We need a heavy-lift drone, a multirotor that films and surveys, for rental houses. Their crews change every week, and the units get knocked about, landed hard and packed in a hurry. It should lift 6 kg, counting the camera and its mount, and hover 16 minutes with that. Ready to fly, it can span 2 m at most. With only its own camera on, it should weigh no more than 12 kg, so one person can carry it. For transport it goes into a case 600 mm each way inside. The landing gear may travel separately, but one person should set everything up by hand, without tools.

The rental houses' instruments clamp to two round rails, 12 mm thick and 155 mm apart, and hang up to 350 mm below them while it stands on the ground. It also has its own small stabilised camera, which looks all round and from straight down to a little above level. No landing gear may show in a level shot. If one battery or one motor quits, it must still come down under control. Allow for landings at three times its weight. Batteries get swapped in the field by people who aren't looking, so they mustn't go in the wrong way up. Sites are dusty, but nobody flies in rain.

We expect 4,000 a year. This is a premium product: reliability comes before the last bit of cost. We work in light metal and plastics. Nobody here cuts or lays up carbon fibre, and assembly is bench work with screwdrivers, so nothing should need fitting by hand.

---

## What 6 kg and hard use ask for

I budget 10.2 kg ready to fly, of which 0.7 kg is camera gear that counts as payload. Take-off mass is therefore 9.5 + 6 = 15.5 kg, or 152 N. I size for three cases:

- **Flight:** 25 N a rotor in hover, and twice that at full thrust.
- **Landing:** three times the weight on two legs, 228 N each.
- **Handling:** a 50 N push on a motor.

## Six rotors, six packs

| Choice | Taken | Alternative | Why it loses |
|---|---|---|---|
| Rotors | six, 535 mm | four of 655 mm, for equal disc area | one motor out and it falls |
| | | eight of 535 mm | at the same tip gap they span 2.0 m, with nothing to spare |
| Arms | fold down | swing sideways | the packs lie between them |
| Energy | six packs | one large pack | one fault stops everything |
| Landing gear | swings up | fixed legs | they stand in a level shot |

Opposite rotors span 1.66 m over the tips, and neighbouring tips clear by over 25 mm.

Ideal hover power is about 172 W a rotor. With a figure of merit of 0.65 and a thrust coefficient of 0.09, each shaft needs about 0.8 N m at 3,200 rpm. The motor is rated for 0.9 and peaks at 1.6 N m. I allow 2,000 W in all. The packs hold 6 × 22.2 V × 4.5 Ah = 599 Wh, so 0.27 h uses 90 % of it.

Three strings of two packs give 44.4 V. Hover takes 45 A and full thrust 45 × 2^1.5 = 127 A. With one string lost, that is 64 A through each remaining plug, over its 60 A rating, so the flight controller must then cap the total at 120 A.

Each rotor leans 3° about its arm, alternately left and right. The sideways thrust gives 25 N × sin 3° × 0.57 m = 0.75 N m of yaw, nearly as much as the rotor's own reaction.

## Arms that can't drop

Each arm is a 28 × 1 mm aluminium tube on a 5 mm pivot. At full thrust the bending stress at the socket's mouth is 50 N × 372 mm / 553 mm³ = 34 MPa, against about 270 MPa yield.

Lift presses a tongue above the pivot against the bracket's web: 50 × 421 / 30 = 700 N. Thrust thus goes into a solid stop and not into the lock. A quarter-turn pin through the tongue only keeps the arm from falling. Both of the pin's journals are reamed in one seat, so no plate hole has to line up with them. A ball plunger clicks at both ends of the turn.

Folded, the socket's keel rests on a hard rubber pad 16 to 26 mm below the pivot. A 50 N push on the motor puts 1.0 to 1.3 kN there, which the aluminium box behind it passes to the bracket.

## Legs out of the picture

Standing, each leg puts 76 N × 168 mm = 12.8 N m on its hip. The two links have a 31 mm lever, so together they carry 416 N. Square to a 36 mm crank that would be 15 N m, far beyond a 2.5 N m servo. So the cranks stand 4° past centre against stops, and landing loads miss the gears. Lifting takes an estimated 1.7 N m without the helper spring, still to be measured.

At three times the weight the 25 mm leg tube sees 228 × 137 / 435 = 72 MPa at its socket. Each crank shaft runs in two bushes of its own, so the servo gives torque only.

At hip and skid a hand lever clamps the leg, since a screw there would need a key at every set-up. The upper lever reaches 20 mm from its bolt. At any turn it passes the links' lugs by 5 mm and stays 6 mm inside the cheeks, so it clears both as the leg swings up.

Raised, the skids stand 15 to 20° above the camera's horizon.

## Rails and camera

The two 12 × 1 mm rails rest in cross bars 264 mm apart. With 30 N at mid-span each one sags 0.3 mm. Four silicone balls isolate the camera. It sits 15 mm beside the roll axis to balance the tilt motor. A 5 mm error on 0.26 kg is 0.013 N m, against 0.04 N m rated for each gimbal motor. A slip ring lets it pan without winding up its cable.

## Pieces and processes

| Pieces | Material | Process and what it asks |
|---|---|---|
| Frame, hanger and damper plates | phenolic laminate, 2 mm | routed; flat outlines |
| Arm, leg, skid and rail tubes | aluminium 6061-T6 | sawn; only holes, notches or chamfers added |
| Brackets, lock seats, fold stops, rail clamps | aluminium 6061-T6 | extruded and sawn; one constant section |
| Arm and leg sockets, motor mounts, bells, servo cheeks | aluminium A380 | die-cast with draft; seats cut afterwards |
| Cranks, links | aluminium 7075-T6 | blanked; holes reamed in a jig |
| Pins, shafts | stainless steel 303 | turned |
| Bays, pack cases, top cover | PC-ABS V0 | moulded; flame-retardant near the cells |
| Blades, knobs, levers | PA6-GF30 | moulded |
| Lower cover, lamp housing, camera shells | ASA | moulded |

Six arms make 24,000 sockets and as many mounts a year, which pays for dies. One mount serves both rotor directions, because the angle between two holes in the tube sets the lean.

Cells, motor windings and magnets, 688 bearings, servos, gimbal motors, flight controller, receivers and radio are bought.

## Leads, assembly and service

Each arm's lead runs through a grommet in its bracket and down the tube to the speed controller under the motor. A loop inside the frame pays out 35 mm when the arm folds.

The lower plate takes brackets, fold stops, power board, lock seats and leg modules. Then come the arms, bays and upper plate, then knobs, sensors, top cover and masts. The lower cover closes once its plugs are in. Rails with camera, legs, propellers and packs follow. Bearings and bushes need a press, though, pack cases and camera shells a welder, and the packs' leads a soldering iron: can the buyer's bench add them?

For an arm swap, a driver reaches the pivot through the neighbouring empty bay. The arm's plug is reached through a hatch under the top cover and sensor tray.

## Check against the brief

| Target | Verdict |
|---|---|
| 6 kg payload | to be tested; rails and arms are sized for it, but at 17 kg the motors need 0.88 of their rated 0.9 N m, so their heat must be checked |
| 16 min hover | missed by the estimate below, about 14 min; 540 Wh of 599 Wh at 2,000 W is enough only if the 10.2 kg budget holds |
| 2 m span | met, 1.66 m |
| 12 kg | to be weighed; budget 10.2 kg, estimate 11.7 kg |
| 600 mm case | met with the legs off, about 520 × 520 × 540 mm |
| Set-up without tools | met for arms and legs; quarter-turn knobs lock the arms, hand levers clamp the legs, and the legs' springs hook on by hand. The tray's four screws still need a key, so they must become thumb screws |
| 12 mm rails, 155 mm apart | met, 12 mm tubes at 2 × 77.5 mm |
| 350 mm below the rails | met on the rear half, 437 mm with the tray off, or 385 mm under the tray; the camera's hanger takes up the front half. Are the 78 mm of rail between the tray's clamps enough for the buyer's instruments? |
| Camera's view | met with bare rails; 90° down to 30° up, 320° of pan each way. An instrument on the rails hides part of the view behind; is it enough for the buyer that the aircraft turns to look there? |
| No landing gear in a level shot | to be tested; in a level hover the raised skids stay out if the lens sees less than 15° above level. Each degree of lean can take one off, so the zoom's widest setting must allow for it |
| One battery lost | to be tested; hover takes 23 A a plug, but full thrust needs the 120 A cap |
| One motor lost | to be tested; four rotors at 38 N need about 1.2 N m, for a short time only. They can't hold heading apart from tilt, so a landing mode that lets heading go must be worked out |
| Landing at three times weight | to be tested |
| Packs wrong way up | met; they stop 46 mm short |
| Dust | to be tested; the motors are open to cooling air, so bearing seals and varnished boards must be specified |
| No carbon work | met; aluminium and phenolic instead |
| No fitting by hand | to be tested in a first batch; seats that must line up are reamed in jigs |
| Premium cost | not costed |

Mass is the main risk. Aluminium tube and phenolic plate are heavy for their stiffness, and an estimate by piece comes to 11.7 kg. That is only 0.3 kg under the limit, so 12 kg isn't shown until the pieces are weighed, and castings must be thinned if they run over. It would also cut the loaded hover to about 14 minutes, short of the target. Hover then takes 2,000 W × (17 / 15.5)^1.5 = 2,300 W, so before release the packs need 5.2 Ah cells of the same size and weight: 6 × 22.2 V × 5.2 Ah × 0.9 / 2,300 W = 0.27 h. Such cells have to be found, tested at 60 A and timed in a hover with 6 kg, as the sum leaves only seconds over 16 minutes; they cost more, and at 115 Wh a pack airlines restrict them. The model doesn't have them yet: it still has the 4.5 Ah cells.

The leg socket's cast neck is the weakest landing part: an estimated 114 MPa against 160 MPa yield, to be drop-tested.

With the legs on, the two side arms fold only 83° of their 95°. The legs come off for the case anyway, but an arm folded before that strikes them, so a label must say legs first.

design.py (build123d, millimetres) builds the pieces and their assembly, and ends with product, the parts list, where each made piece names the folder of its shop programs. Its other words: bodies: what moves as one, the first standing still; joins: how the copies of a body hold; joints: a tree, each at 0 in the pose drawn; stops: copies that meet at the end of a range; loops: pins that close a linkage; followers: pushed along until they touch; springs: their two ends; cables: drawn only; order: each copy with the way it comes from, and how far; show: about six seconds of the product at work; carries: the load of its use; yearly: how many are made in a year; spec: the ratings, loads, sizes and flows of such a product; drives: what moves each axis; tools: tool points with their payload; balances: it walks, flies, swims or balances. Part 1 of 4:

FILE: design.py
"""Heavy-lift hexacopter with folding arms, retracting legs and a three-axis camera. The nose points to -y."""

import math

from build123d import *


DRAFT, CAST_DRAFT = 0.5, 1.5
PITCH = {2: 0.4, 2.5: 0.45, 3: 0.5, 4: 0.7, 5: 0.8}
M2_CLEAR, M25_CLEAR, M3_CLEAR, M4_CLEAR = 2.4, 2.9, 3.4, 4.5
SLIT, SEAT_PLAY = 2, 0.15  # the gap of every cast clamp, and the room in its bore for a drawn tube of +-0.1
WELD_STEP, WELD_LIP = 1, 0.95  # depth of the step that locates two welded shells, and the wall left outside it

# Centre frame. Radial pieces are drawn with x outward from the aircraft's axis.
PLATE_T, DECK_Z, FRAME_H = 2, 500, 46
BELLY_Z, CEILING_Z = DECK_Z - PLATE_T, DECK_Z + FRAME_H
ROOF_Z = CEILING_Z + PLATE_T
PLATE_FLAT, PLATE_FLAT_HALF, PLATE_TIP, PLATE_TIP_HALF = 146, 46, 165, 23
BRACKET_GAP, BRACKET_W, BRACKET_WALL_R, BRACKET_WALL = 34, 40, 144, 4
BRACKET_SCREWS = [(r, s * y) for r, y in ((127, 18.5), (147.5, 22)) for s in (1, -1)]
LEAD_Z, LEAD_HOLE, PLUG_HOLE, COAX_HOLE = 20, 12, 13, 5  # ways of the arm's leads; an XT30 plug passes the bracket's
NUT_HOLE = 4.2  # for an M3 broaching nut
ROOF_PORT, PORT_D = (0, 54), 24  # cable ports
HATCH_D, BELLY_PORT, BELLY_PORT_D = 72, (0, 43), 36  # through these a finger reaches the plugs on both sides of the power board
ARM_PLUG_R, ESC_PADS_R, LEAD_PITCH, PHASE_PITCH = 28, 20, 7.2, 7.8  # where the arm's lead is plugged in and soldered

# Arm hinge and lock
PIVOT_R, PIVOT_Z, PIVOT_D, BUSH_D, BUSH_L, LUG_R = 159, 7, 5, 7, 5, 5.5
DIHEDRAL, FOLD, CANT = 8, 95, 3  # the two side arms meet the legs at 83 degrees, and fold all the way once those are taken off
TUBE_D, TUBE_WALL, TUBE_Z, TUBE_START = 28, 1, 22, 17
SOCKET_D, SOCKET_START, SOCKET_END, KEEL_HALF, KEEL_Z, KEEL_EDGE = 32, 13, 49, 6.5, 2.5, -1.5
SOCKET_SCREWS, KEY_SCREW_X, KEY_HOLE, SOCKET_NECK = (27, 42), 36, 3.1, 8
TONGUE_Z, TONGUE_T, TONGUE_HALF, TONGUE_NOSE, NECK_HALF, SOCKET_LEAD_Z = 28, 6, 9.5, (7, 2.6), 12, 17  # the bevelled nose swings under the seat's upper lug
LOCK_R, LOCK_TURN = 152, 90
LOCK_D, LOCK_FLATS, LOCK_SLOT, KEYHOLE_D = 8, 4.5, 4.8, 8.2  # the keyhole leaves the locked arm half a degree of play
LOCK_CLEAR, PEG_R, PEG_D, PEG_SLOT, PEG_ARC = 9, 10, 3.7, 4.6, (2, LOCK_TURN - 2)  # the upper plate passes pin and peg with 0.45 to spare all round
GASKET_D, GASKET_T, GASKET_GAP = 15, 2, 1.6  # the gasket is squeezed by a fifth
LOCK_TIP, LOCK_NECK, LOCK_COLLAR, LOCK_COLLAR_T, LOCK_STEM_D, LOCK_TOP = -17, (-11.6, -3.6), 11, 1, 5, 11.6
LOCK_SEAT, LOCK_SEAT_Z, LOCK_LUG, LOCK_WINDOW, LOCK_SEAT_SCREW_Y = (16, 32, 16), 28.6, 6, (20, 7.7), 13
LOCK_SEAT_SCREW_Z = PIVOT_Z + TONGUE_Z + TONGUE_T / 2  # in line with the tongue's pull
PLUNGER_D, PLUNGER_L, PLUNGER_NOSE, PLUNGER_STROKE, BALL_D, FLUTE_D, FLUTE_DEPTH, FLUTE_L = 4, 9, 4.2, 0.8, 2.5, 3, 0.5, 4.6  # the lock's detent
FOLD_STOP_XS, FOLD_STOP_H, FOLD_STOP_L, FOLD_STOP_WALL, FOLD_NOTCH_R = (142.3, 150.8), 17, 51, 2, 151.8
FOLD_PAD, FOLD_PAD_Z = (16, 9.6), -14  # its width and height, and its middle from the deck
KNOB_H, KNOB_WAIST = 16, 5

# Motor mount, from the point where the motor's axis crosses the tube's
MOTOR_X, MOUNT_D, MOUNT_TOP, MOUNT_BOTTOM, MOUNT_WALL, MOUNT_DECK = 421, 75, 3, -19, 2, 2.5
SLEEVE_D, SLEEVE_FLOOR, SLEEVE_MOUTH, MOUNT_KEEL_Z = 33, -54, -84, -19.5
MOUNT_SCREWS, CANT_SCREW_X, CANT_PAD_Z = (-71, -61), -66, 18
MOUNT_KEEL_L, MOUNT_KEEL_RAMP = 21, 17  # the keel runs out into the neck
TUBE_L = MOTOR_X + SLEEVE_FLOOR - TUBE_START
ESC_D, ESC_Z, ESC_BORE, BOARD_T = 68, -13.6, 14, 1.6
ESC_SCREW_R, ESC_SCREW_ANGLES = 30.5, (90, 210, 330)
LENS_W, LENS_H, MOUNT_COVER_T = 10, 13, 1.5

# Motor, from the mount's top face
MOTOR_SCREW_R, VENT_R, VENT_D = 16, 21, 8
BASE_D, BASE_T, BASE_H, STATOR_SEAT, STATOR_SHOULDER, BASE_BORE = 54, 5, 21, 22, 26, 14
BEARING_D, BEARING_W, BEARING_RING, SHAFT_D, SHAFT_FOOT, SHAFT_TOP = 16, 5, 10.6, 8, 0.6, 39
SHAFT_HEAD_D, SHAFT_HEAD_T, PRELOAD_T = 10, 1.5, 0.8
STATOR_D, STATOR_H, STATOR_Z, SLOTS, POLES = 60, 10, 11, 24, 28
MAGNET_D, MAGNET_Z, MAGNET_H = 66, 9, 13
BELL_D, BELL_RIM, BELL_TOP, BELL_BOSS, BELL_NOSE, FAN_SLOTS, FAN_Z = 68, 7, 30, 36, 10.4, 30, 25

# Propeller, 21 x 7 inch
HUB_T, HUB_BLOCK, HUB_CORNER, HUB_SCREW_X, HUB_PLATE_T = 4, (22, 14), 2, 7.5, 2
BLADE_PIVOT, ROOT_R, ROOT_T, SHANK_L, WASHER_T, HUB_BOSS_H = 22, 10.5, 6, 8, 0.8, 1.5
PIN_D, PIN_BORE = 7, 4.1  # steel sleeves, clamped by M4 screws, on which the blades and retract links turn
BLADE_POSE = [(8, -2), (6, -9), (1, -10), (6, 2), (-2, -2), (-4, -7)]
HUB_H = HUB_T + ROOT_T + 2 * WASHER_T
BLADE_Z = BELL_BOSS + HUB_T + WASHER_T + ROOT_T / 2
# from the pivot: distance, leading edge, trailing edge, pitch angle, thickness, edge thickness
BLADE_ROWS = [(6, 10, -10, 0, 5.5, 4.6), (14, 10.5, -12, 3, 5.4, 3.2), (24, 12, -20, 13, 5, 1.6), (36, 14, -33, 20, 4.5, 1),
              (50, 15, -38, 21, 4.3, 0.9), (66, 15, -36, 18.5, 4.1, 0.9), (93, 14, -30.5, 15, 3.7, 0.9),
              (133, 12.5, -24, 11.5, 3.1, 0.9), (188, 10, -16.5, 8.5, 2.4, 0.9), (245.5, 7.5, -11, 6.5, 1.8, 0.9)]
HUB_PLATE = [(sx * x, sx * sy * y, r) for sx in (1, -1) for sy, row in ((-1, 1), (1, -1))
             for x, y, r in [(6, 7.5, 4), (12, 5.5, 4), (19, 8, 4), (30, 8, 7)][::row]]
ANTENNA_X, ANTENNA_W, ANTENNA_Y, ANTENNA_TIP, ANTENNA_CAP, ANTENNA_SCREW_Z, ANTENNA_EAR = 183, 20, 22, -97, 18, -21, 5

# Packs and bays
PACK_Z, PACK_W, PACK_H, PACK_WALL, PACK_END, PACK_SEAM, PACK_FACE, HEAD_W = 22.4, 77, 43, 1.4, 75, 182, 199, 90
FACE_T, LATCH_TIP, LATCH_R, LATCH_Y, LATCH_T, LATCH_W, LATCH_BARB = 2, 166, 172.5, 44, 1.6, 15, 47.1
GUIDE_Z, GUIDE_T, GUIDE_PLAY, NOSE_CHAMFER, PACK_KEY_START, PACK_KEY_H = 9, 1.2, 0.15, 1, 136, 2.6
BUTTON_Y, BUTTON_D, BUTTON_BEZEL, BUTTON_SKIRT, GAUGE_YS, GAUGE_SLOT, GAUGE_FLANGE = 22, 15, 19, 18.4, (-27, -18, -9, 0), (2.4, 11), (34, 14)
CELLS, CELL_PAD_T, CELL_GAP, PACK_BOARD, PACK_BOARD_R = (103, 68, 35), 2, 1.4, (68, 36), 189  # the cells have a tenth of their height to swell
CUSHION_T = 3
SPREADER, SPREADER_T, THERMAL_PAD, SWITCH_H = (67.4, 33.8), 1.5, (-25.6, -0.6, -16.8, -5.4), 1.1  # the pad lies on the board's switches and shunts
CELLS_R = PACK_BOARD_R - CELL_GAP - CELLS[0]
CELL_TABS, TAP_PLUG, STRAP_PADS = [(14.2, -12.2), (5.4, -14.4)], (-24, 11.9), [(30.4, -12.2), (-29.6, -11.4)]  # where the pack's leads end on the board
CONTACT, CONTACT_Z, CONTACT_YS = (22, 10), -4.4, (-7.5, -2.5, 2.5, 7.5)
CONTACT_BLADE, CONTACT_FUNNEL = (1.5, 7), 0.9
BAY_START, BAY_STEP, BAY_MOUTH, BAY_HALF, BAY_MOUTH_HALF, BAY_WALL, BAY_ROOF = 96, 128, PACK_SEAM, 41.4, 48, 2.2, 3
BAY_SILL, BAY_LEDGE, BAY_FLARE, DRIVER_WINDOW = 1.5, (28, 39.2), 1, (149, 12)
BAY_SCREWS, BAY_PEGS = [(140, 42.6), (140, -42.6)], [(104, 40.4), (104, -40.4)]
SPACER_R, SPACER_H, POWER_FLAT, POWER_TIP, POWER_BORE, PLUG_R = 64, 10, 70, 71, 16, 59

# Covers and what they hide
COVER_WALL, COVER_H, COVER_SCREW_X = 2, 42, 92
COVER_PLAN = [(16, -98), (22, -134), (34, -134), (46, -100), (50, -82), (58, -78), (76, -40), (97, -31), (102, -26), (104, 26), (52, 88)]
COVER_FACETS = [((0, -68, 42), (34, -134, 9), (54, -46, 42)), ((54, -46, 42), (34, -134, 9), (102, -29, 12)),
                ((54, -46, 42), (102, -29, 12), (50, 32, 42)), ((50, 32, 42), (57, 82, 10), (30, 54, 42)),
                ((30, 54, 42), (52, 88, 10), (0, 54, 42))]
COVER_CROWN, COVER_BEVEL = ((54, -46, 42), (50, 32, 42), (0, 54, 42)), 4
COVER_RIDGES = [(COVER_FACETS[1], COVER_FACETS[0]), (COVER_FACETS[2], COVER_CROWN), (COVER_FACETS[3], COVER_FACETS[2])]  # each is bevelled from the first facet's first corner
NOSE_SILL, NOSE_GRILLE = (46, 3.6, 5), 9  # the front mast folds down over it
COVER_VENT_YS, REAR_VENT_XS = (-46, -52, -58, -64, -70), (-15, -10, -5, 0, 5, 10, 15)
SENSOR_TRAY = [(50, -35, 5), (61, -18, 5), (61, 18, 5), (50, 35, 5)]
SENSOR_TRAY_T, SENSOR_LIFT, IMU_X, PMU_Y = 1.5, 6, 42, -58
SENSOR_DAMPERS, SENSOR_DAMPER_NECK = [(x, y) for x in (-42, 42) for y in (-27, 27)], 5
BELLY_FLAT, BELLY_H, BELLY_EAR = 58, 26, (64, -14)
LAMP_Y, LAMP_DEPTH, LAMP_H, LAMP_TOP, LAMP_BOTTOM, LAMP_WALL, LAMP_EAR = 128, 26, 33, 70, 42, 1.8, 2.5
LAMP_SCREWS, LAMP_LENS, LAMP_LENS_Z, LAMP_BOARD, LAMP_RIB = [(42.3, 10), (-42.3, 10)], 18, -17, (30, 26), 1.5

# Receiver masts: place and the way they fold
MAST_FEET, MAST_FOLD = [(0, -116, -90), (63, 99, 0), (-63, 99, 180)], 90
MAST_PIVOT_Z, KNUCKLE_R, KNUCKLE_T, KNUCKLE_TOP, MAST_SCREW_XS = 10, 4, 6, 34, (-11.5, 7.5)
MAST_EAR, MAST_STOP, MAST_SPRING = 5.5, 5, 0.55
MAST_D, MAST_START, MAST_L, PUCK_D, PUCK_H, SEAT_T, SEAT_RIM, SEAT_WINDOW_R = 5, 20, 125, 61, 10, 2, 1.8, 20
OUTLET, OUTLET_R = (8, 6, 4.5), 27.2  # the lug on the seat's front through which the receiver's lead leaves

# Landing gear, drawn for the side toward +x
HIP, LEG_L, SPLAY, RETRACT = (99, 445), 458, 21.5, 75
LEG_D, LEG_START, LEG_SOCKET_END, LEG_LUG, LEG_SCREW, LEG_LUG_HALF = 25, 20, 84, (-17, -45), (-21.5, -76), 17.5
LEG_LUG_D, LUG_GUSSET, LUG_GUSSET_T = 12, (-4, -36), 4  # the gusset lies along the link
LEG_PIN_D, LEG_PIN_L, LEG_PIN_IN, LEG_NOTCH = 3, 30, 3, (3.1, 6)  # a cross pin at each end keys the leg
LEG_NECK, NECK_POCKET, NECK_WEB = (6.5, 14), ((4.2, -6.6), (9.4, -16)), 4  # the socket's neck is an I section that flares into its tube
CHEEK_GAP, CHEEK_T, BAR, BAR_XS, BAR_SCREW_Y = 59, 3, 10, (110, 137), 11
SPIGOT_D, WIDE_WASHER = 6, (9, 0.8)  # spigots in reamed holes take the shear at the bars and the knee, and their screws only clamp
SERVO_AXIS, SERVO, SERVO_OFFSET, SERVO_HOLES, SERVO_SQUARE = (152, 468), (40, 20, 38), 10, (48, 10), 6
CRANK_L, CRANK_W, CRANK_T, LINK_L, LINK_W, LINK_T, PIN_L = 36, 13, 4, 52.4, 11, 3, 3.3  # down, the cranks stand 4 degrees past centre
STOP_D, STOP_L, STOP_R, KNEE_D, IDLER_FLANGE, IDLER_SPIGOT = 6, 8, 18, 8, 12, 8
CRANK_IN = LEG_LUG_HALF + PIN_L
CRANK_Y, CRANK_OUT = CRANK_IN + CRANK_T / 2, CRANK_IN + CRANK_T
CRANK_BOSS_R, CRANK_DRIVE, CRANK_JOURNAL, CRANK_BUSH_D, CRANK_BUSH_L, CRANK_COLLAR, SERVO_REACH = 8.5, 8, 12, 14, 5, (15, 1.2), 5
CRANK_BEARING_D, CRANK_BEARING, SERVO_NOSE, SERVO_SEAT = 20, (-3.5, 7), 5.5, 15.5  # from the servo cheek's inner face
ANCHOR_R, ANCHOR_D, ANCHOR_END_D = 23, 5, 3  # the spring hangs between the cranks: it helps to lift, and holds them on their stops
COLLAR_Z, COLLAR_H, COLLAR_EYE, COLLAR_SCREW_X = -234, 8, 22, -18.5
CHEEK = [(101, 498, 2), (88, 436, 8), (104, 436, 8), (122, 445, 6), (152, 441.5, 8), (172, 452, 4), (172, 482, 4), (152, 498, 3)]
SKID_D, SKID_L, FOAM_D, FOAM_WALL, FOAM_L, FOAM_Y = 18, 530, 38, 10.25, 205, 70
TEE_L, TEE_H, TEE_FLOOR, TEE_SCREW, TEE_EAR, LEVER_T = 70, 44, 13, (19.5, 35), 6, 6
LEVER_BOSS, LEVER_HEX = 11.5, 4.5  # the lever swings clear of the leg and its socket

# Payload rails, tray and camera hanger
RAIL_D, RAIL_X, RAIL_L, RAIL_Z, CLAMP_X, CROSS_Y, CROSS_T, POST_D = 12, 77.5, 286, 443, 66.5, 132, 10, 8
RAIL_SEAT, RAIL_LEAD_IN = 12.2, 0.4  # reamed for a drawn tube of +-0.1; tube and seats are chamfered
POST_L = BELLY_Z - FOLD_STOP_H - RAIL_Z - CROSS_T / 2
CLAMP_L, CLAMP_UP, CLAMP_DOWN, CLAMP_TAIL, HANGER_YS, TRAY_YS = 14, 4.5, 9, 15.5, (-112, -20), (24, 116)
TRAY_W, TRAY_SPAN, TRAY_T, TRAY_DROP = 170, (12, 150), 1.5, 46
HANGER_W, HANGER_SPAN = 160, (-147, 12)
STRUT_X, STRUT_YS, STRUT_REACH, STRUT_H, STRUT_T = 65, (-142, 6), 58, 80, 6
DAMPER_X, DAMPER_NECK, DAMPER_H = 52, 7, 12
HANGER_Z = RAIL_Z - CLAMP_DOWN - PLATE_T
FOOT_Z = HANGER_Z - STRUT_H
GIMBAL_Z = FOOT_Z + DAMPER_H
DAMPERS = [(s * DAMPER_X, y - STRUT_REACH) for y in STRUT_YS for s in (1, -1)]
DAMPER_FOOT = [(-7.5, -7.5, 7), (8, -7.5, 4), (18, -4.5, 3), (18, 4.5, 3), (8, 7.5, 4), (-7.5, 7.5, 7)]

# Gimbal
PAN_Y, PAN_POSE, TILT_POSE, HEAD_H, HEAD_SCREW_R, HEAD_FLUTES = -184, 10, 35, 31, 18.3, 18
GIMBAL_MOTOR_D, GIMBAL_MOTOR_L, GIMBAL_SCREW_R, GIMBAL_BORE, GIMBAL_WALL = 27, 14, 8, 5, 2
CAMERA_X, CAMERA_Y = 15, -12  # these balance the camera and its arms about the roll and pan axes
CAMERA_DROP, CAMERA_R, CAMERA_WALL, CAMERA_NOSE, HOOD_D, BARREL_D = 43, 26, 1.5, 25, 38, 22
ROLL_FACE, TILT_FACE, PAN_CUP, ROLL_CUP, TILT_CUP = 34, -31, 18, 17.5, 19
STOP_NOTCH, TILT_RIB, SLIP_RING = 5, (2.5, 16.3, -28.5), (9, 15)

UP, DOWN, EAST, WEST, NORTH, SOUTH = (0, 0, 1), (0, 0, -1), (1, 0, 0), (-1, 0, 0), (0, 1, 0), (0, -1, 0)
SIDES, SIX = (1, -1), range(6)


def sin(degrees):
    return math.sin(math.radians(degrees))


def cos(degrees):
    return math.cos(math.radians(degrees))


def tan(degrees):
    return math.tan(math.radians(degrees))


def spun(p, angle, about=(0, 0)):
    """A flat point turned about the origin and moved to another; a corner radius stays with it."""
    return (about[0] + p[0] * cos(angle) - p[1] * sin(angle), about[1] + p[0] * sin(angle) + p[1] * cos(angle), *p[2:])


def polar(radius, angles):
    return [spun((radius, 0), a) for a in angles]


def sixfold(points, start=0):
    return [spun(p, start + 60 * k) for k in SIX for p in points]


def mirrored(half):
    """A whole outline from its half on the side of +x."""
    return half + [(-p[0], *p[1:]) for p in reversed(half)]


def crank_angle(lift, past_centre=False):
    """Where the retract crank points when the leg is raised by lift."""
    x, z = spun(LEG_LUG, SPLAY + lift, HIP)
    reach = math.dist((x, z), SERVO_AXIS)
    knee = math.degrees(math.acos((CRANK_L**2 + reach**2 - LINK_L**2) / (2 * CRANK_L * reach)))
    return math.degrees(math.atan2(z - SERVO_AXIS[1], x - SERVO_AXIS[0])) + (knee if past_centre else -knee)


CRANK_DOWN, CRANK_UP = crank_angle(0, past_centre=True), crank_angle(RETRACT)
KNEE, ANKLE = spun((CRANK_L, 0), CRANK_DOWN, SERVO_AXIS), spun(LEG_LUG, SPLAY, HIP)
CRANK_STOP, ANCHOR = spun((STOP_R, (CRANK_W + STOP_D) / 2 + 0.02), CRANK_DOWN, SERVO_AXIS), spun((ANCHOR_R, 0), CRANK_DOWN, SERVO_AXIS)
CRANK_TURN = round(CRANK_DOWN - CRANK_UP, 1)
SERVO_CENTRE = (SERVO_AXIS[0] - SERVO_OFFSET, SERVO_AXIS[1])
SERVO_SCREWS = [(SERVO_CENTRE[0] + i * SERVO_HOLES[0] / 2, SERVO_CENTRE[1] + j * SERVO_HOLES[1] / 2) for i in SIDES for j in SIDES]
SPRING_EYE = spun((COLLAR_EYE, COLLAR_Z), SPLAY, HIP)
SPRING_L = math.dist(ANCHOR, SPRING_EYE)
FOLD_PAD_T = round(PIVOT_R + ((PIVOT_Z - FOLD_PAD_Z - FOLD_PAD[1] / 2) * cos(FOLD - DIHEDRAL) + KEEL_EDGE) / sin(FOLD - DIHEDRAL) - FOLD_STOP_XS[1], 1)
HUB_STOP = (HUB_BLOCK[0] / 2 - HUB_CORNER - BLADE_PIVOT, HUB_BLOCK[1] / 2 - HUB_CORNER)
BLADE_FOLD = round(math.degrees(math.atan2(HUB_STOP[1], HUB_STOP[0]) - math.asin((ROOT_R + HUB_CORNER) / math.hypot(*HUB_STOP))), 1)
ESC_SCREWS = polar(ESC_SCREW_R, ESC_SCREW_ANGLES)
MOTOR_SCREWS, MOTOR_VENTS = polar(MOTOR_SCREW_R, range(45, 360, 90)), polar(VENT_R, range(0, 360, 90))
HEAD_SCREWS = [(x, y + PAN_Y) for x, y in polar(HEAD_SCREW_R, (30, 150, 270))]
BELLY_SCREWS = [spun(BELLY_EAR, a) for a in (0, 120, 240)]
RAIL_POSTS = [(s * CLAMP_X, t * CROSS_Y) for t in SIDES for s in SIDES]
BAR_SCREWS = [(s * x, t * BAR_SCREW_Y) for s in SIDES for x in BAR_XS for t in SIDES]
MAST_SCREWS = [spun((d, 0), a, (x, y)) for x, y, a in MAST_FEET for d in MAST_SCREW_XS]


# ---------------------------------------------------------------- sketches and features used throughout
def level(z):
    return Plane.XY.offset(z)


def underside(z):
    """A plane at that height that faces down; its y is the piece's -y."""
    return Plane((0, 0, z), x_dir=EAST, z_dir=DOWN)


def outline(plane, corners, radius=0):
    """A polygon; a corner is (x, y) or (x, y, radius)."""
    with BuildSketch(plane) as sketch:
        Polygon(*[c[:2] for c in corners], align=None)
        radii = [c[2] if len(c) > 2 else radius for c in corners]
        for r in sorted(set(radii) - {0}):
            fillet([v for v in sketch.vertices() if any(q == r and math.dist(c[:2], (v.X, v.Y)) < 1e-4 for c, q in zip(corners, radii))], r)
    return sketch.sketch


def oblongs(plane, width, height, radius=0, at=((0, 0),)):
    with BuildSketch(plane) as sketch:
        with Locations(*at):
            RectangleRounded(width, height, radius) if radius else Rectangle(width, height)
    return sketch.sketch


def slots(plane, ends, width):
    with BuildSketch(plane) as sketch:
        for a, b in ends:
            with Locations(((a[0] + b[0]) / 2, (a[1] + b[1]) / 2)):
                SlotCenterToCenter(math.dist(a, b), width, rotation=math.degrees(math.atan2(b[1] - a[1], b[0] - a[0])))
    return sketch.sketch


def facing(p, way):
    return Plane(tuple(p), z_dir=way).location


def rod(points, way, d, length, draft=0, mode=Mode.ADD):
    """Round bosses, or with Mode.SUBTRACT holes, from each point along way; draft narrows them."""
    foot = (Align.CENTER, Align.CENTER, Align.MIN)
    with Locations(*[facing(p, way) for p in points]):
        if draft:
            Cone(d / 2, max(d / 2 - length * tan(draft), 0), length, align=foot, mode=mode)
        else:
            Cylinder(d / 2, length, align=foot, mode=mode)


def bore(points, way, d, length, draft=0):
    rod(points, way, d, length, draft, Mode.SUBTRACT)


def at_z(points, z):
    return [(*p[:2], z) for p in points]


def turned(corners, mode=Mode.ADD):
    """Revolves an outline of (radius, z) about z."""
    revolve(outline(Plane.XZ, corners), Axis.Z, mode=mode)


def slab(plane, corners, half, draft=CAST_DRAFT, radius=0, mode=Mode.ADD):
    """An outline on the parting plane, drawn out to both sides with draft."""
    side = extrude(outline(plane, corners, radius), half, taper=draft, mode=Mode.PRIVATE).solid()
    add(side.fuse(side.mirror(plane)), mode=mode)


def wedge(plane, y0, y1, x0, x1, depth, mode=Mode.SUBTRACT):
    """Cuts a clamp's slit: from y0 to y1 on the plane, closing a little over its depth."""
    return extrude(outline(plane, [(x0, y0), (x1, y0), (x1, y1), (x0, y1)]), depth, taper=DRAFT, mode=mode)


def drilled(at, along, d, depth):
    return {"at": at, "along": along, "d": d, "depth": depth}


def tapped(at, along, size, depth):
    return drilled(at, along, round(size - PITCH[size], 2), depth + 3 * PITCH[size]) | {"tap": size, "tap_depth": depth}


def reamed(at, along, d, depth):
    return drilled(at, along, round(d - 0.2, 1) if d < 13 else math.floor(2 * d - 0.1) / 2, depth) | {"ream": d}


def drill(holes):
    """Cuts holes that end in the drill's point; a thread stands at its major diameter."""
    tools = []
    for hole in holes:
        r, depth = hole.get("ream", hole["d"]) / 2, hole["depth"]
        mouth = [(hole["tap"] / 2, 0), (hole["tap"] / 2, hole["tap_depth"]), (r, hole["tap_depth"])] if "tap" in hole else [(r, 0)]
        if "countersink" in hole:
            mouth = [(hole["countersink"] / 2, 0), (r, hole["countersink"] / 2 - r)]
        side = Face(Wire.make_polygon([(x, 0, z) for x, z in [(0, 0), *mouth, (r, depth), (0, depth + r / tan(59))]]))
        tools.append(facing(hole["at"], hole["along"]) * Solid.revolve(side, 360, Axis.Z))
    add(tools, mode=Mode.SUBTRACT)


def rail_seat(x, half):
    """A payload rail's seat along y, reamed through and countersunk at both mouths."""
    hole, mouth = reamed((x, half, 0), SOUTH, RAIL_SEAT, 2 * half + 3), {"countersink": RAIL_SEAT + 2 * RAIL_LEAD_IN}
    return [hole | mouth, drilled((x, -half, 0), NORTH, hole["d"], 1) | mouth]


def clamp_holes(x, z, half):
    """A clamp screw across a slit at y = 0: clear on the side of +y, tapped on the other."""
    return [drilled((x, half, z), SOUTH, M3_CLEAR, half - 0.5), tapped((x, -half, z), NORTH, 3, half + 0.5) | {"depth": half + 1.5}]


def lever_holes(x, z):
    """A hand lever's bolt across a slit at y = 0: clear on the side of -y, tapped on the other."""
    return [drilled((x, -TEE_EAR, z), NORTH, M4_CLEAR, TEE_EAR - 0.5), tapped((x, TEE_EAR, z), SOUTH, 4, TEE_EAR + 0.7) | {"depth": TEE_EAR + 2}]


def flat_piece(corners, thickness, holes=(), windows=()):
    """A plate from z = 0; holes: (diameter, points); windows: outlines."""
    with BuildPart() as piece:
        extrude(outline(Plane.XY, corners), thickness)
        for d, points in holes:
            bore(at_z(points, 0), UP, d, thickness)
        for window in windows:
            extrude(outline(Plane.XY, window), thickness, mode=Mode.SUBTRACT)
    return piece.part


def tube(d, wall, length):
    with BuildPart() as piece:
        rod([(0, 0, 0)], UP, d, length)
        bore([(0, 0, 0)], UP, d - 2 * wall, length)
    return piece.part


def box_corners(x0, x1, y0, y1, radius):
    return [(x0, y0, radius), (x1, y0, radius), (x1, y1, radius), (x0, y1, radius)]


def square(side, radius):
    return box_corners(-side / 2, side / 2, -side / 2, side / 2, radius)


def hexagon(across_flats):
    return polar(across_flats / 2 / cos(30), range(0, 360, 60))


O = [(0, 0, 0)]


# ---------------------------------------------------------------- centre frame
PLATE_SHOULDER = spun((PLATE_FLAT, -PLATE_FLAT_HALF, 6), 30)
PLATE_SHOULDERS = [(PLATE_SHOULDER[0], -PLATE_SHOULDER[1], 6), PLATE_SHOULDER]
UPPER_PLATE = sixfold([PLATE_SHOULDERS[0], (PLATE_TIP, -PLATE_TIP_HALF, 4), (PLATE_TIP, PLATE_TIP_HALF, 4), PLATE_SHOULDERS[1]])
FOLD_NOTCH = [(PLATE_TIP, PLATE_TIP_HALF, 2), (PLATE_TIP, BRACKET_GAP / 2, 1), (FOLD_NOTCH_R, BRACKET_GAP / 2, 2)]
LOWER_PLATE = sixfold([PLATE_SHOULDERS[0], *[(x, -y, r) for x, y, r in FOLD_NOTCH], *FOLD_NOTCH[::-1], PLATE_SHOULDERS[1]])
COVER_WELLS = [(s * COVER_SCREW_X, 0) for s in SIDES]
SPARE_HOLES = [(s * x, y) for s in SIDES for x, y in ((72, -72), (86, -58), (112, -34), (112, 34), (96, 58))]  # for accessories
UPPER_PLATE_HOLES = [(M3_CLEAR, sixfold(BRACKET_SCREWS + [spun(p, 30) for p in BAY_SCREWS]) + MAST_SCREWS + SPARE_HOLES), (NUT_HOLE, COVER_WELLS),
                     (SENSOR_DAMPER_NECK, SENSOR_DAMPERS), (LOCK_CLEAR, sixfold([(LOCK_R, 0)])), (PORT_D, [ROOF_PORT]), (HATCH_D, [(0, 0)])]
LOWER_PLATE_HOLES = [(M2_CLEAR, sixfold(BAY_PEGS, 30)), (NUT_HOLE, [(x, y + LAMP_Y) for x, y in LAMP_SCREWS] + BELLY_SCREWS),
                     (M3_CLEAR, sixfold(BRACKET_SCREWS + [(SPACER_R, 0)]) + RAIL_POSTS + BAR_SCREWS), (BELLY_PORT_D, [BELLY_PORT])]


def make_upper_plate():
    with BuildPart() as plate:
        add(flat_piece(UPPER_PLATE, PLATE_T, UPPER_PLATE_HOLES))
        with BuildSketch():  # the lock's peg runs in a quarter circle
            with PolarLocations(LOCK_R, 6):
                SlotArc(Edge.make_circle(PEG_R, start_angle=180 + PEG_ARC[0], end_angle=180 + PEG_ARC[1]), PEG_SLOT)
        extrude(amount=PLATE_T, mode=Mode.SUBTRACT)
    return plate.part


def make_lower_plate():
    return flat_piece(LOWER_PLATE, PLATE_T, LOWER_PLATE_HOLES)


BRACKET_HOLES = [reamed((PIVOT_R, BRACKET_W / 2, PIVOT_Z), SOUTH, PIVOT_D, BRACKET_W + 2),
                 drilled((BRACKET_WALL_R, 0, LEAD_Z), WEST, PLUG_HOLE, BRACKET_WALL + 1),
                 *[tapped((BRACKET_WALL_R, s * LOCK_SEAT_SCREW_Y, LOCK_SEAT_SCREW_Z), WEST, 3, BRACKET_WALL + 1) for s in SIDES],
                 *[tapped((x, y, z), way, 3, 7.5) for x, y in BRACKET_SCREWS for z, way in ((0, UP), (FRAME_H, DOWN))]]
GEAR_BOSSES = [p for p in BAR_SCREWS if p[0] > 0]
SIDE_BRACKET_HOLES = BRACKET_HOLES + [tapped(p, UP, 3, 7.5) for p in at_z(GEAR_BOSSES, 0)]


def bracket_section(side=False):
    with BuildSketch() as section:
        start, wall = BRACKET_SCREWS[0][0], (BRACKET_W - BRACKET_GAP) / 2
        with Locations(*[((start + PLATE_TIP) / 2, s * (BRACKET_W - wall) / 2) for s in SIDES]):
            Rectangle(PLATE_TIP - start, wall)
        with Locations((BRACKET_WALL_R - BRACKET_WALL / 2, 0)):
            Rectangle(BRACKET_WALL, BRACKET_GAP)
        with Locations(*BRACKET_SCREWS, *GEAR_BOSSES * side):
            Circle(3.5)
        if side:
            add(slots(Plane.XY, list(zip(BRACKET_SCREWS[:2], GEAR_BOSSES[:2])), 2))
        fillet(section.vertices(), 0.8)
    return section.sketch


def make_hinge_bracket(side=False):  # an H profile whose web is the raised arm's stop
    with BuildPart() as bracket:
        extrude(bracket_section(side), FRAME_H)
        drill(SIDE_BRACKET_HOLES if side else BRACKET_HOLES)
    return bracket.part


def make_side_bracket():  # its four more bosses take a leg's moment into both plates
    return make_hinge_bracket(side=True)


FOLD_STOP_SCREWS = [*BRACKET_SCREWS[2:], *[spun(p, -60 * k) for k, p in enumerate(RAIL_POSTS[:2], 1)]]  # the bracket's outer screws, and those of a rail post on either hand
FOLD_STOP_HOLES = [drilled(p, DOWN, M3_CLEAR, FOLD_STOP_H + 1) for p in at_z(FOLD_STOP_SCREWS, 0)]


def fold_stop_section():
    """A box with a web behind the pad, and a ledge that places the pad."""
    (back, face), wall, ledge = FOLD_STOP_XS, FOLD_STOP_WALL, FOLD_PAD_Z + FOLD_PAD[1] / 2 + PLATE_T
    cell = (FOLD_STOP_H - 3 * wall) / 2
    with BuildSketch() as section:
        add(outline(Plane.XY, [(back, 0), (back, -FOLD_STOP_H), (face, -FOLD_STOP_H), (face, ledge + 0.1, 0), (face + 0.8, ledge + 0.9), (face, ledge + 2.6), (face, 0)], 0.4))
        add(oblongs(Plane.XY, face - back - 2 * wall, cell, 1, [((back + face) / 2, (s * (cell + wall) - FOLD_STOP_H) / 2) for s in SIDES]), mode=Mode.SUBTRACT)
    return section.sketch


def make_fold_stop():  # under the lower plate, screwed through it to the bracket
    with BuildPart() as stop:
        extrude(Plane.XZ * fold_stop_section(), FOLD_STOP_L / 2, both=True)
        drill(FOLD_STOP_HOLES)
    return stop.part


def make_fold_pad():  # 90 Shore A; the keel of the folded arm's socket meets it 21 from the pivot
    with BuildPart() as pad:
        extrude(oblongs(Plane.XY, *FOLD_PAD, 1.5), FOLD_PAD_T, taper=1)
    return pad.part


LOCK_SEAT_HOLES = [reamed((0, 0, LOCK_SEAT[2]), DOWN, LOCK_D, LOCK_SEAT[2] + 2) | {"countersink": LOCK_D + 0.6},
                   tapped((0, LOCK_SEAT[1] / 2, LOCK_LUG / 2), SOUTH, PLUNGER_D, (LOCK_SEAT[1] - LOCK_D) / 2 + 1.5),
                   *[drilled((LOCK_SEAT[0] / 2, s * LOCK_SEAT_SCREW_Y, LOCK_SEAT_SCREW_Z - LOCK_SEAT_Z), WEST, M3_CLEAR, LOCK_SEAT[0] + 1) for s in SIDES]]


def lock_seat_section():
    with BuildSketch() as section:
        add(oblongs(Plane.XY, *LOCK_SEAT[1:], 1, [(0, LOCK_SEAT[2] / 2)]))
        add(oblongs(Plane.XY, *LOCK_WINDOW, 0.5, [(0, LOCK_LUG + LOCK_WINDOW[1] / 2)]), mode=Mode.SUBTRACT)
    return section.sketch


def make_lock_seat():  # a frame round the arm's tongue: it journals the pin at both ends, in one reamed line set off the face that stops the arm
    with BuildPart() as seat:
        extrude(Plane.YZ * lock_seat_section(), LOCK_SEAT[0] / 2, both=True)
        drill(LOCK_SEAT_HOLES)
    return seat.part


def make_lock_knob():
    foot = [(-13, -5, 3), (8, -10, 4), (18, -8, 3), (18, 8, 3), (8, 10, 4), (-13, 5, 3)]
    with BuildPart() as knob:
        extrude(outline(underside(KNOB_WAIST), foot), KNOB_WAIST, taper=2)
        extrude(outline(level(KNOB_WAIST), foot), 2.5, taper=40)
        extrude(oblongs(level(KNOB_WAIST), 36, 8, 2, [(-1, 0)]), KNOB_H - KNOB_WAIST, taper=1)
        for x, length, depth in ((-15.2, 3.6, 9), (-8, 7.4, 14), (6.2, 17.6, 5.5)):
            extrude(oblongs(underside(KNOB_H), length, 4.4, 1, [(x, 0)]), depth, taper=1, mode=Mode.SUBTRACT)
        extrude(oblongs(Plane.XY, 11, 4.4, 1.2, [(9.8, 0)]), 8.5, taper=1, mode=Mode.SUBTRACT)
        extrude(slots(Plane.XY, [((-1, s * 5.2), (14, s * 5.6)) for s in SIDES], 2.4), 4.4, taper=1, mode=Mode.SUBTRACT)
        bore(O, UP, LOCK_STEM_D, LOCK_TOP - PLATE_T - GASKET_GAP + 0.5)
        rod([(-PEG_R, 0, 0)], DOWN, PEG_D, GASKET_GAP + PLATE_T - 0.4, DRAFT)
    return knob.part


LOCK_PIN_R, KNOB_Z = LOCK_D / 2 - 0.05, PLATE_T + GASKET_GAP
LOCK_PIN = [(0, LOCK_TIP), (LOCK_PIN_R - 0.8, LOCK_TIP), (LOCK_PIN_R, LOCK_TIP + 0.8), (LOCK_PIN_R, -LOCK_COLLAR_T), (LOCK_COLLAR / 2, -LOCK_COLLAR_T), (LOCK_COLLAR / 2, 0),
            (LOCK_PIN_R, 0), (LOCK_PIN_R, KNOB_Z), (2.53, KNOB_Z), (2.53, LOCK_TOP - 0.5), (2.1, LOCK_TOP), (0, LOCK_TOP)]  # the stem is knurled for the knob

FLUTE_FLOOR = LOCK_PIN_R - FLUTE_DEPTH
FLUTES = polar(FLUTE_FLOOR + FLUTE_D / 2, (90, 90 - LOCK_TURN))  # the plunger's ball clicks into one when the arm is locked, and into the other when it is free


def make_lock_pin():  # a quarter turn brings its flats in line with the slot of the arm's keyhole
    with BuildPart() as pin:
        turned(LOCK_PIN)
        extrude(oblongs(level(LOCK_NECK[0]), 4, LOCK_D, at=[(s * (LOCK_FLATS / 2 + 2), 0) for s in SIDES]), LOCK_NECK[1] - LOCK_NECK[0], mode=Mode.SUBTRACT)
        bore(at_z(FLUTES, LOCK_TIP), UP, FLUTE_D, FLUTE_L)
    return pin.part


def make_lock_gasket():
    return tube(GASKET_D, (GASKET_D - LOCK_D) / 2, GASKET_T)


def inward(x):
    return Plane((x, 0, 0), x_dir=NORTH, z_dir=WEST)


def pack_taper(x):
    """What the pack's case loses on each side between its seam and x."""
    return (PACK_SEAM - x) * tan(DRAFT)


def bay_section(x, half, more=0):
    return oblongs(inward(x), 2 * (half - BAY_WALL - pack_taper(x) + more), PACK_H + 2 * (GUIDE_PLAY - pack_taper(x) + more), 0.8, [(0, -PACK_Z)])


def bay_room():
    """The pack's way: floor, roof and four ribs follow the case's draft, and the mouth flares."""
    with BuildPart() as room:
        inner = BAY_HALF + pack_taper(BAY_STEP) - 0.2
        loft([bay_section(BAY_START, inner), bay_section(BAY_STEP + 1, inner), bay_section(BAY_STEP + 7, BAY_MOUTH_HALF), bay_section(BAY_MOUTH - 3, BAY_MOUTH_HALF),
              bay_section(BAY_MOUTH, BAY_MOUTH_HALF, BAY_FLARE)], ruled=True)
        for s in SIDES:
            for t in SIDES:  # one rib stands back for the pack's key, so an upturned pack stops 46 short
                crest = PACK_W / 2 + GUIDE_PLAY + PACK_KEY_H * (s == t == 1)
                rib = [oblongs(Plane.YZ.offset(x), 12, GUIDE_T + 2 * pack_taper(x), at=[(s * (crest - pack_taper(x) + flare + 6), PACK_Z + t * GUIDE_Z)])
                       for x, flare in ((BAY_START, 0), (BAY_MOUTH - 3, 0), (BAY_MOUTH, BAY_FLARE))]
                loft(rib, ruled=True, mode=Mode.SUBTRACT)
        bosses = [(s * (BAY_SCREWS[0][1] + 1.5), FRAME_H - 5) for s in SIDES]
        extrude(oblongs(Plane.YZ.offset(BAY_STEP), 9, 11, 2, bosses), BAY_SCREWS[0][0] + 3 - BAY_STEP, taper=1, mode=Mode.SUBTRACT)
    return room.part


def bay_windows():
    """Notches for the latches, and through them the way of a straight driver to the arms' pivot screws."""
    notch, (start, top) = LATCH_R + 0.3, DRIVER_WINDOW
    latch_top = PACK_Z + LATCH_W / 2 + 0.5
    side = [(start - 0.3, -5), (start, top), (notch - 8, top), (notch - 7.7, latch_top), (notch - 0.1, latch_top), (notch + 0.2, -5)]
    return [extrude(outline(Plane.XZ.offset(-s * (BAY_MOUTH_HALF - BAY_WALL - 0.4)), side), -s * 6, mode=Mode.PRIVATE) for s in SIDES]


def make_battery_bay():
    roof, sill = FRAME_H - BAY_ROOF, PLATE_FLAT + 0.4
    half = [(BAY_START, BAY_HALF), (BAY_STEP, BAY_HALF), (BAY_STEP + 6, BAY_MOUTH_HALF), (BAY_MOUTH, BAY_MOUTH_HALF)]
    with BuildPart() as bay:
        extrude(outline(Plane.XY, [(x, -y) for x, y in half] + half[::-1]), FRAME_H, taper=DRAFT)
        floor = [(sill, BAY_HALF), (sill + 4, BAY_MOUTH_HALF), half[-1]]  # it goes on beyond the lower plate
        extrude(outline(underside(0), [(x, -y) for x, y in floor] + floor[::-1]), BAY_SILL, taper=2)
        add(bay_room(), mode=Mode.SUBTRACT)
        add(bay_windows(), mode=Mode.SUBTRACT)
        extrude(outline(Plane.XY, box_corners(BAY_START + 8, sill - 2, -BAY_LEDGE[0], BAY_LEDGE[0], 4)), 2, mode=Mode.SUBTRACT)
        for s in SIDES:
            extrude(outline(Plane.XY, box_corners(BAY_STEP + 6.5, sill - 2, *sorted((s * BAY_LEDGE[1], s * 45.3)), 0.5)), 2, mode=Mode.SUBTRACT)
        bore(at_z(BAY_SCREWS, FRAME_H), DOWN, 2.3, 9)
        for s in SIDES:  # the bosses are cored out
            extrude(outline(underside(FRAME_H), [(x, s * y) for x, y in ((131, 41.3), (137, 41.3), (137, 45.6), (135, 45.6))][::s]), 8, taper=1, mode=Mode.SUBTRACT)
        rod(at_z(BAY_PEGS, 0), DOWN, 1.9, 1.8)
        extrude(oblongs(level(roof), 32, 56, 4, [(117, 0)]), BAY_ROOF, mode=Mode.SUBTRACT)
        ribs = [(151 + 5.8 * i, y) for i in range(5) for y in (-27, 0, 27) if y or i in (0, 4)]
        extrude(oblongs(level(roof), 2.6, 23, 1, ribs), BAY_ROOF, mode=Mode.SUBTRACT)
        extrude(oblongs(underside(FRAME_H), 13, 23, 1, [(162.6, 0)]), 0.5, mode=Mode.SUBTRACT)
    return bay.part

def pack_body(inset):
    return extrude(oblongs(inward(PACK_SEAM), PACK_W - 2 * inset, PACK_H - 2 * inset, 4 - inset), PACK_SEAM - PACK_END - inset, taper=DRAFT, mode=Mode.PRIVATE)


def pack_step(play):
    inset = WELD_LIP + play
    return extrude(oblongs(inward(PACK_SEAM), PACK_W - 2 * inset, PACK_H - 2 * inset, 4 - inset), WELD_STEP, taper=1, mode=Mode.PRIVATE)


def make_pack_case():
    with BuildPart() as case:
        add(pack_body(0))
        chamfer(case.edges().group_by(Axis.X)[0], NOSE_CHAMFER)
        extrude(oblongs(inward(PACK_SEAM), 2 * PACK_KEY_H, 2 * GUIDE_T, at=[(PACK_W / 2, -GUIDE_Z)]), PACK_SEAM - PACK_KEY_START, taper=DRAFT)
        add(pack_body(PACK_WALL), mode=Mode.SUBTRACT)
        add(pack_step(0), mode=Mode.SUBTRACT)
        extrude(oblongs(Plane.YZ.offset(PACK_END), *CONTACT, 1, [(0, CONTACT_Z)]), PACK_WALL, mode=Mode.SUBTRACT)
    return case.part


KEY_ROOM, GAUGE_MID = PACK_FACE - FACE_T - PACK_BOARD_R - BOARD_T, sum(GAUGE_YS) / len(GAUGE_YS)


def make_pack_head():
    seam, back = Plane.YZ.offset(PACK_SEAM), PACK_FACE - FACE_T
    with BuildPart() as head:
        extrude(oblongs(seam, HEAD_W, PACK_H, 2), PACK_FACE - PACK_SEAM, taper=DRAFT)
        chamfer(head.edges().group_by(Axis.X)[-1], 1.3)
        add(pack_step(0.05))
        extrude(oblongs(seam.offset(-WELD_STEP), PACK_W - 3.8, PACK_H - 3.8, 2.1), back - PACK_SEAM + WELD_STEP, taper=DRAFT, mode=Mode.SUBTRACT)
        extrude(oblongs(seam, 12, PACK_H - 3.6, at=[(s * (PACK_W / 2 + 6.2), 0) for s in SIDES]), back - PACK_SEAM, taper=DRAFT, mode=Mode.SUBTRACT)
        stops = [(s * (LATCH_Y - 3), t * GUIDE_Z) for s in SIDES for t in SIDES]  # these meet the bay's ribs, so the contacts take no push
        extrude(oblongs(inward(back), 6, GUIDE_T + 0.3, at=stops), back - PACK_SEAM, taper=DRAFT)
        for s in SIDES:  # latch arms, pinched together to draw the pack
            y = s * LATCH_Y
            extrude(oblongs(inward(back), LATCH_T, LATCH_W, at=[(y, 0)]), back - LATCH_TIP, taper=DRAFT)
            barb = [(LATCH_TIP, y), (LATCH_TIP, y + s * 0.5), (LATCH_R - 1, s * LATCH_BARB), (LATCH_R, s * LATCH_BARB), (LATCH_R, y)]
            extrude(outline(Plane.XY, barb), LATCH_W / 2 - 1, both=True)
            extrude(oblongs(Plane.XY, 1.4, 1.2, at=[(PACK_SEAM + 1.5 + 2.5 * i, y + s * 0.7) for i in range(5)]), LATCH_W / 2 - 1, both=True)
        half_w, half_h = (v / 2 for v in PACK_BOARD)  # ribs locate the board, and the cells' foam presses it onto them
        lead_in = 1.2
        for overlap, high in ((0.8, KEY_ROOM), (-0.1, KEY_ROOM + BOARD_T + lead_in)):
            extrude(oblongs(inward(back), 1.2, 2 + overlap, at=[(y, s * (half_h + 1 - overlap / 2)) for y in (-12, 18) for s in SIDES]), high, taper=DRAFT)
        extrude(oblongs(inward(back), 3, 1.2, at=[(s * (half_w + 1.6), -8) for s in SIDES]), KEY_ROOM + BOARD_T + lead_in, taper=DRAFT)
        extrude(oblongs(inward(PACK_BOARD_R), *PACK_BOARD), lead_in + 0.1, taper=-40, mode=Mode.SUBTRACT)  # the head goes on over the wired board
        bore([(back, BUTTON_Y, 0)], EAST, BUTTON_D + 0.4, FACE_T)
        bore([(PACK_FACE, BUTTON_Y, 0)], WEST, BUTTON_BEZEL, 0.6, 45)
        extrude(oblongs(Plane.YZ.offset(back), *GAUGE_SLOT, 1, [(y, 0) for y in GAUGE_YS]), FACE_T, mode=Mode.SUBTRACT)
    return head.part


def make_pack_button():  # a rubber key that stands on the board, over the switch
    r, top = BUTTON_D / 2, KEY_ROOM + FACE_T + 0.3
    with BuildPart() as key:
        turned([(7.5, 0), (BUTTON_SKIRT / 2, 0), (9, KEY_ROOM), (r, KEY_ROOM), (r, top, 0.5), (4.5, top), (4.2, top - 0.5), (0, top - 0.5),
                (0, 4.3), (2, 4.3), (2.3, KEY_ROOM - 0.6), (7.2, KEY_ROOM - 0.6)])
    return key.part


def make_pack_gauge():  # light guide of the four charge lamps
    with BuildPart() as gauge:
        extrude(oblongs(underside(0), *GAUGE_FLANGE, 1.5, [(GAUGE_MID, 0)]), SPREADER_T)
        extrude(oblongs(Plane.XY, GAUGE_SLOT[0] - 0.2, GAUGE_SLOT[1] - 0.2, 0.9, [(y, 0) for y in GAUGE_YS]), FACE_T)
    return gauge.part


SPREADER_PLAN, SPREADER_HOLES = box_corners(-SPREADER[0] / 2, SPREADER[0] / 2, -SPREADER[1] / 2, SPREADER[1] / 2, 2), [(BUTTON_SKIRT + 0.4, [(BUTTON_Y, 0)])]
SPREADER_WINDOW = box_corners(*[mid + s * (size / 2 + 0.2) for mid, size in zip((GAUGE_MID, 0), GAUGE_FLANGE) for s in (-1, 1)], 1.5)


def make_heat_spreader():  # takes the switches' heat to the whole of the pack's face, which stands in the rotors' wash
    return flat_piece(SPREADER_PLAN, SPREADER_T, SPREADER_HOLES, [SPREADER_WINDOW])


PACK_BOARD_PLAN = box_corners(-PACK_BOARD[0] / 2, PACK_BOARD[0] / 2, -PACK_BOARD[1] / 2, PACK_BOARD[1] / 2, 2)
POWER_BOARD_PLAN = sixfold([(POWER_TIP, y, 2) for y in (-(POWER_FLAT - POWER_TIP * cos(30)) * 2, (POWER_FLAT - POWER_TIP * cos(30)) * 2)])
ARM_PADS, BLADE_SLOT, BLADE_SLOT_R = [(ARM_PLUG_R, s * 2.5) for s in (-1, 1)], (6, 1.6), PLUG_R + 5.5
LAMP_BOARD_PLAN = box_corners(-LAMP_BOARD[0] / 2, LAMP_BOARD[0] / 2, -LAMP_BOARD[1] / 2, LAMP_BOARD[1] / 2, 1)


def make_pack_board():
    return flat_piece(PACK_BOARD_PLAN, BOARD_T)


def make_power_board():
    with BuildPart() as board:
        add(flat_piece(POWER_BOARD_PLAN, BOARD_T, [(3.2, sixfold([(SPACER_R, 0)])), (1.8, sixfold(ARM_PADS)), (POWER_BORE, [(0, 0)])]))
        with BuildSketch():
            with PolarLocations(BLADE_SLOT_R, 6, 30), Locations((0, CONTACT_YS[0]), (0, CONTACT_YS[-1])):
                SlotOverall(*BLADE_SLOT)
        extrude(amount=BOARD_T, mode=Mode.SUBTRACT)
    return board.part


def make_lamp_board():
    return flat_piece(LAMP_BOARD_PLAN, BOARD_T)


def facet_plane(facet, side):
    a, b, c = (Vector(side * x, y, z) for x, y, z in facet)
    return Plane(a, z_dir=(b - a).cross(c - a) * side)


def bevel_plane(first, second):
    return Plane(first.origin, z_dir=first.z_dir + second.z_dir).offset(-COVER_BEVEL / 2 * tan(first.z_dir.get_angle(second.z_dir) / 2))


def cover_body(inset):
    """The top cover's faceted shape, or with an inset the room inside it."""
    with BuildPart() as body:
        with BuildSketch():
            add(outline(Plane.XY, mirrored(COVER_PLAN)))
            if inset:
                offset(amount=-inset, kind=Kind.INTERSECTION)
        extrude(amount=COVER_H - inset, taper=1)
        for s in SIDES:
            facets = [facet_plane(facet, s) for facet in COVER_FACETS[:5 if s > 0 else 4]]
            for plane in facets + [bevel_plane(facet_plane(a, s), facet_plane(b, s)) for a, b in COVER_RIDGES]:
                split(bisect_by=plane.offset(-inset), keep=Keep.BOTTOM)
    return body.part


def cover_room():
    with BuildPart() as room:
        add(cover_body(COVER_WALL))
        bore(at_z(COVER_WELLS, 30), DOWN, 11.4, 30, 1)
    return room.part


MAST_LEAD_WAYS = [(11, -97), (42, 87), (-42, 87)]
COVER_VENTS = [(y, 11 - (COVER_VENT_YS[-1] - y) / 16) for y in COVER_VENT_YS]


def cover_notches():
    return extrude(oblongs(Plane.XY, 5, 6, at=MAST_LEAD_WAYS), 4.5, taper=2, mode=Mode.PRIVATE)


def cover_vents():
    return [oblongs(Plane.YZ, 3, 2 * z - 8, 1, [(y, z)]) for y, z in COVER_VENTS]


def make_top_cover():
    with BuildPart() as cover:
        add(cover_body(0))
        (wide, deep, high), nose = NOSE_SILL, COVER_PLAN[1][1] + 0.3
        extrude(oblongs(Plane.XY, wide, deep, at=[(0, nose + deep / 2)]), high, taper=1)
        grille = [(4.6 * (i - NOSE_GRILLE // 2), -nose) for i in range(NOSE_GRILLE)]
        extrude(oblongs(underside(high), 3, deep, at=grille), high - 1.5, taper=1, mode=Mode.SUBTRACT)
        add(cover_room(), mode=Mode.SUBTRACT)
        bore(at_z(COVER_WELLS, 30), DOWN, 8, 30 - COVER_WALL, 1)
        bore(at_z(COVER_WELLS, 0), UP, M3_CLEAR, COVER_WALL)
        for vent in cover_vents():
            extrude(vent, 90, both=True, mode=Mode.SUBTRACT)
        extrude(oblongs(underside(COVER_H), 2.5, 18, 1, [(x, -71) for x in REAR_VENT_XS]), 30, taper=DRAFT, mode=Mode.SUBTRACT)
        add(cover_notches(), mode=Mode.SUBTRACT)
    return cover.part


SENSOR_TRAY_HOLES = [(SENSOR_DAMPER_NECK, SENSOR_DAMPERS)]


def make_sensor_tray():
    return flat_piece(mirrored(SENSOR_TRAY), SENSOR_TRAY_T, SENSOR_TRAY_HOLES)


BELLY_LEAD_WAYS = polar(BELLY_FLAT / cos(30) - 2, range(30, 360, 60))


def belly_body(inset):
    return extrude(outline(underside(0), [spun(p, 30) for p in hexagon(2 * (BELLY_FLAT - inset))], 10 - inset), BELLY_H - inset, taper=6, mode=Mode.PRIVATE)


def make_lower_cover():
    with BuildPart() as cover:
        add(belly_body(0))
        fillet(cover.edges().group_by(Axis.Z)[0], 3)
        extrude(slots(underside(0), [(spun((BELLY_FLAT, -BELLY_EAR[1]), a), spun((BELLY_EAR[0], -BELLY_EAR[1]), a)) for a in (0, 120, 240)], 9), COVER_WALL)
        add(belly_body(COVER_WALL), mode=Mode.SUBTRACT)
        bore(at_z(BELLY_SCREWS, 0), DOWN, M3_CLEAR, COVER_WALL)
        bore(at_z(BELLY_LEAD_WAYS, 0), DOWN, 10, 8, 2)
        extrude(oblongs(level(-BELLY_H), 3, 14, 1.2, [(x, s * 35) for x in REAR_VENT_XS[::2] for s in SIDES]), COVER_WALL, mode=Mode.SUBTRACT)
    return cover.part


def lamp_body(inset):
    with BuildPart() as body:
        foot = LAMP_H - inset
        loft([oblongs(level(-z), LAMP_TOP - (LAMP_TOP - LAMP_BOTTOM) * z / LAMP_H - 2.2 * inset, LAMP_DEPTH - 2 * z * tan(1) - 2 * inset, 3 - inset) for z in (0, foot)])
    return body.part


def lamp_notch():
    return extrude(oblongs(underside(0), 6, 6, at=[(20, LAMP_DEPTH / 2 - 1)]), 6, taper=2, mode=Mode.PRIVATE)


def make_lamp_housing():  # under the rear pack
    with BuildPart() as housing:
        add(lamp_body(0))
        extrude(slots(underside(0), [((x * 0.75, 4 - y), (x, -y)) for x, y in LAMP_SCREWS], 7.5), LAMP_EAR, taper=2)
        add(lamp_body(LAMP_WALL), mode=Mode.SUBTRACT)
        floor = LAMP_WALL - LAMP_H
        seat = LAMP_WALL + LAMP_RIB - LAMP_DEPTH / 2 - floor * tan(1)  # two ribs carry the board
        extrude(oblongs(level(floor), 2, 2.8, at=[(s * 12, seat - 1.4) for s in SIDES]), LAMP_BOARD[1], taper=1)
        bore(at_z(LAMP_SCREWS, 0), DOWN, M3_CLEAR, LAMP_EAR)
        extrude(oblongs(Plane.XZ, LAMP_LENS, LAMP_LENS, 2, [(0, LAMP_LENS_Z)]), -LAMP_DEPTH, mode=Mode.SUBTRACT)
        extrude(oblongs(level(-LAMP_H), 12, 9, 1.5, [(0, -5.9)]), LAMP_WALL, mode=Mode.SUBTRACT)  # way for a micro USB B plug
        add(lamp_notch(), mode=Mode.SUBTRACT)
    return housing.part


def make_lamp_lens():
    with BuildPart() as lens:
        extrude(oblongs(Plane.XY, LAMP_LENS + 4, LAMP_LENS + 4, 3), 1.2)
        extrude(oblongs(underside(0), LAMP_LENS - 0.6, LAMP_LENS - 0.6, 2), 1.2)
        extrude(oblongs(level(-1.2), LAMP_LENS - 8, LAMP_LENS - 8, 1), 0.5, mode=Mode.SUBTRACT)
    return lens.part


MAST_FOOT_HOLES = [tapped((0, KNUCKLE_T / 2, MAST_PIVOT_Z), NORTH, 3, MAST_EAR + 1.5), *[tapped((x, 0, 0), UP, 3, 7.5) for x in MAST_SCREW_XS]]


def make_mast_foot(cast=False):
    sill, back = MAST_PIVOT_Z - KNUCKLE_R, -KNUCKLE_R
    with BuildPart() as foot:
        side = [(-15.5, -1), (11, -1), (11, sill, 1), (back, sill), (back, 19, 1), (back - MAST_STOP, 19, 1), (back - MAST_STOP, sill, 0.6), (-15.5, sill, 1)]
        slab(Plane.XZ.offset(-KNUCKLE_T / 2), side, 8, DRAFT)
        split(bisect_by=Plane.XZ.offset(-KNUCKLE_T / 2 - MAST_EAR))
        extrude(outline(Plane((0, KNUCKLE_T / 2, 0), x_dir=WEST, z_dir=NORTH), [(5, 3), (5, 15.5, 4), (-5, 15.5, 4), (-8, 3)]), MAST_EAR, taper=1)
        split(bisect_by=Plane.XY)
        if not cast:
            drill(MAST_FOOT_HOLES)
    return foot.part


def make_mast_knuckle():
    with BuildPart() as knuckle:
        extrude(slots(Plane.XZ, [((0, 0), (0, 12))], 2 * KNUCKLE_R), KNUCKLE_T / 2, both=True)
        turned([(0, 12), (2, 12), (4.5, 15), (4.5, KNUCKLE_TOP - 4), (3.7, KNUCKLE_TOP), (0, KNUCKLE_TOP)])
        bore([(0, 0, KNUCKLE_TOP)], DOWN, MAST_D + 0.29, KNUCKLE_TOP - MAST_START, DRAFT)
        bore([(0, 0, MAST_START)], DOWN, 3.6, 6, 2)
        bore([(0, -KNUCKLE_T / 2, 0)], NORTH, 3.2, KNUCKLE_T)
    return knuckle.part


def make_mast_rod():
    with BuildPart() as mast:
        rod(O, UP, MAST_D, MAST_L)
    return mast.part
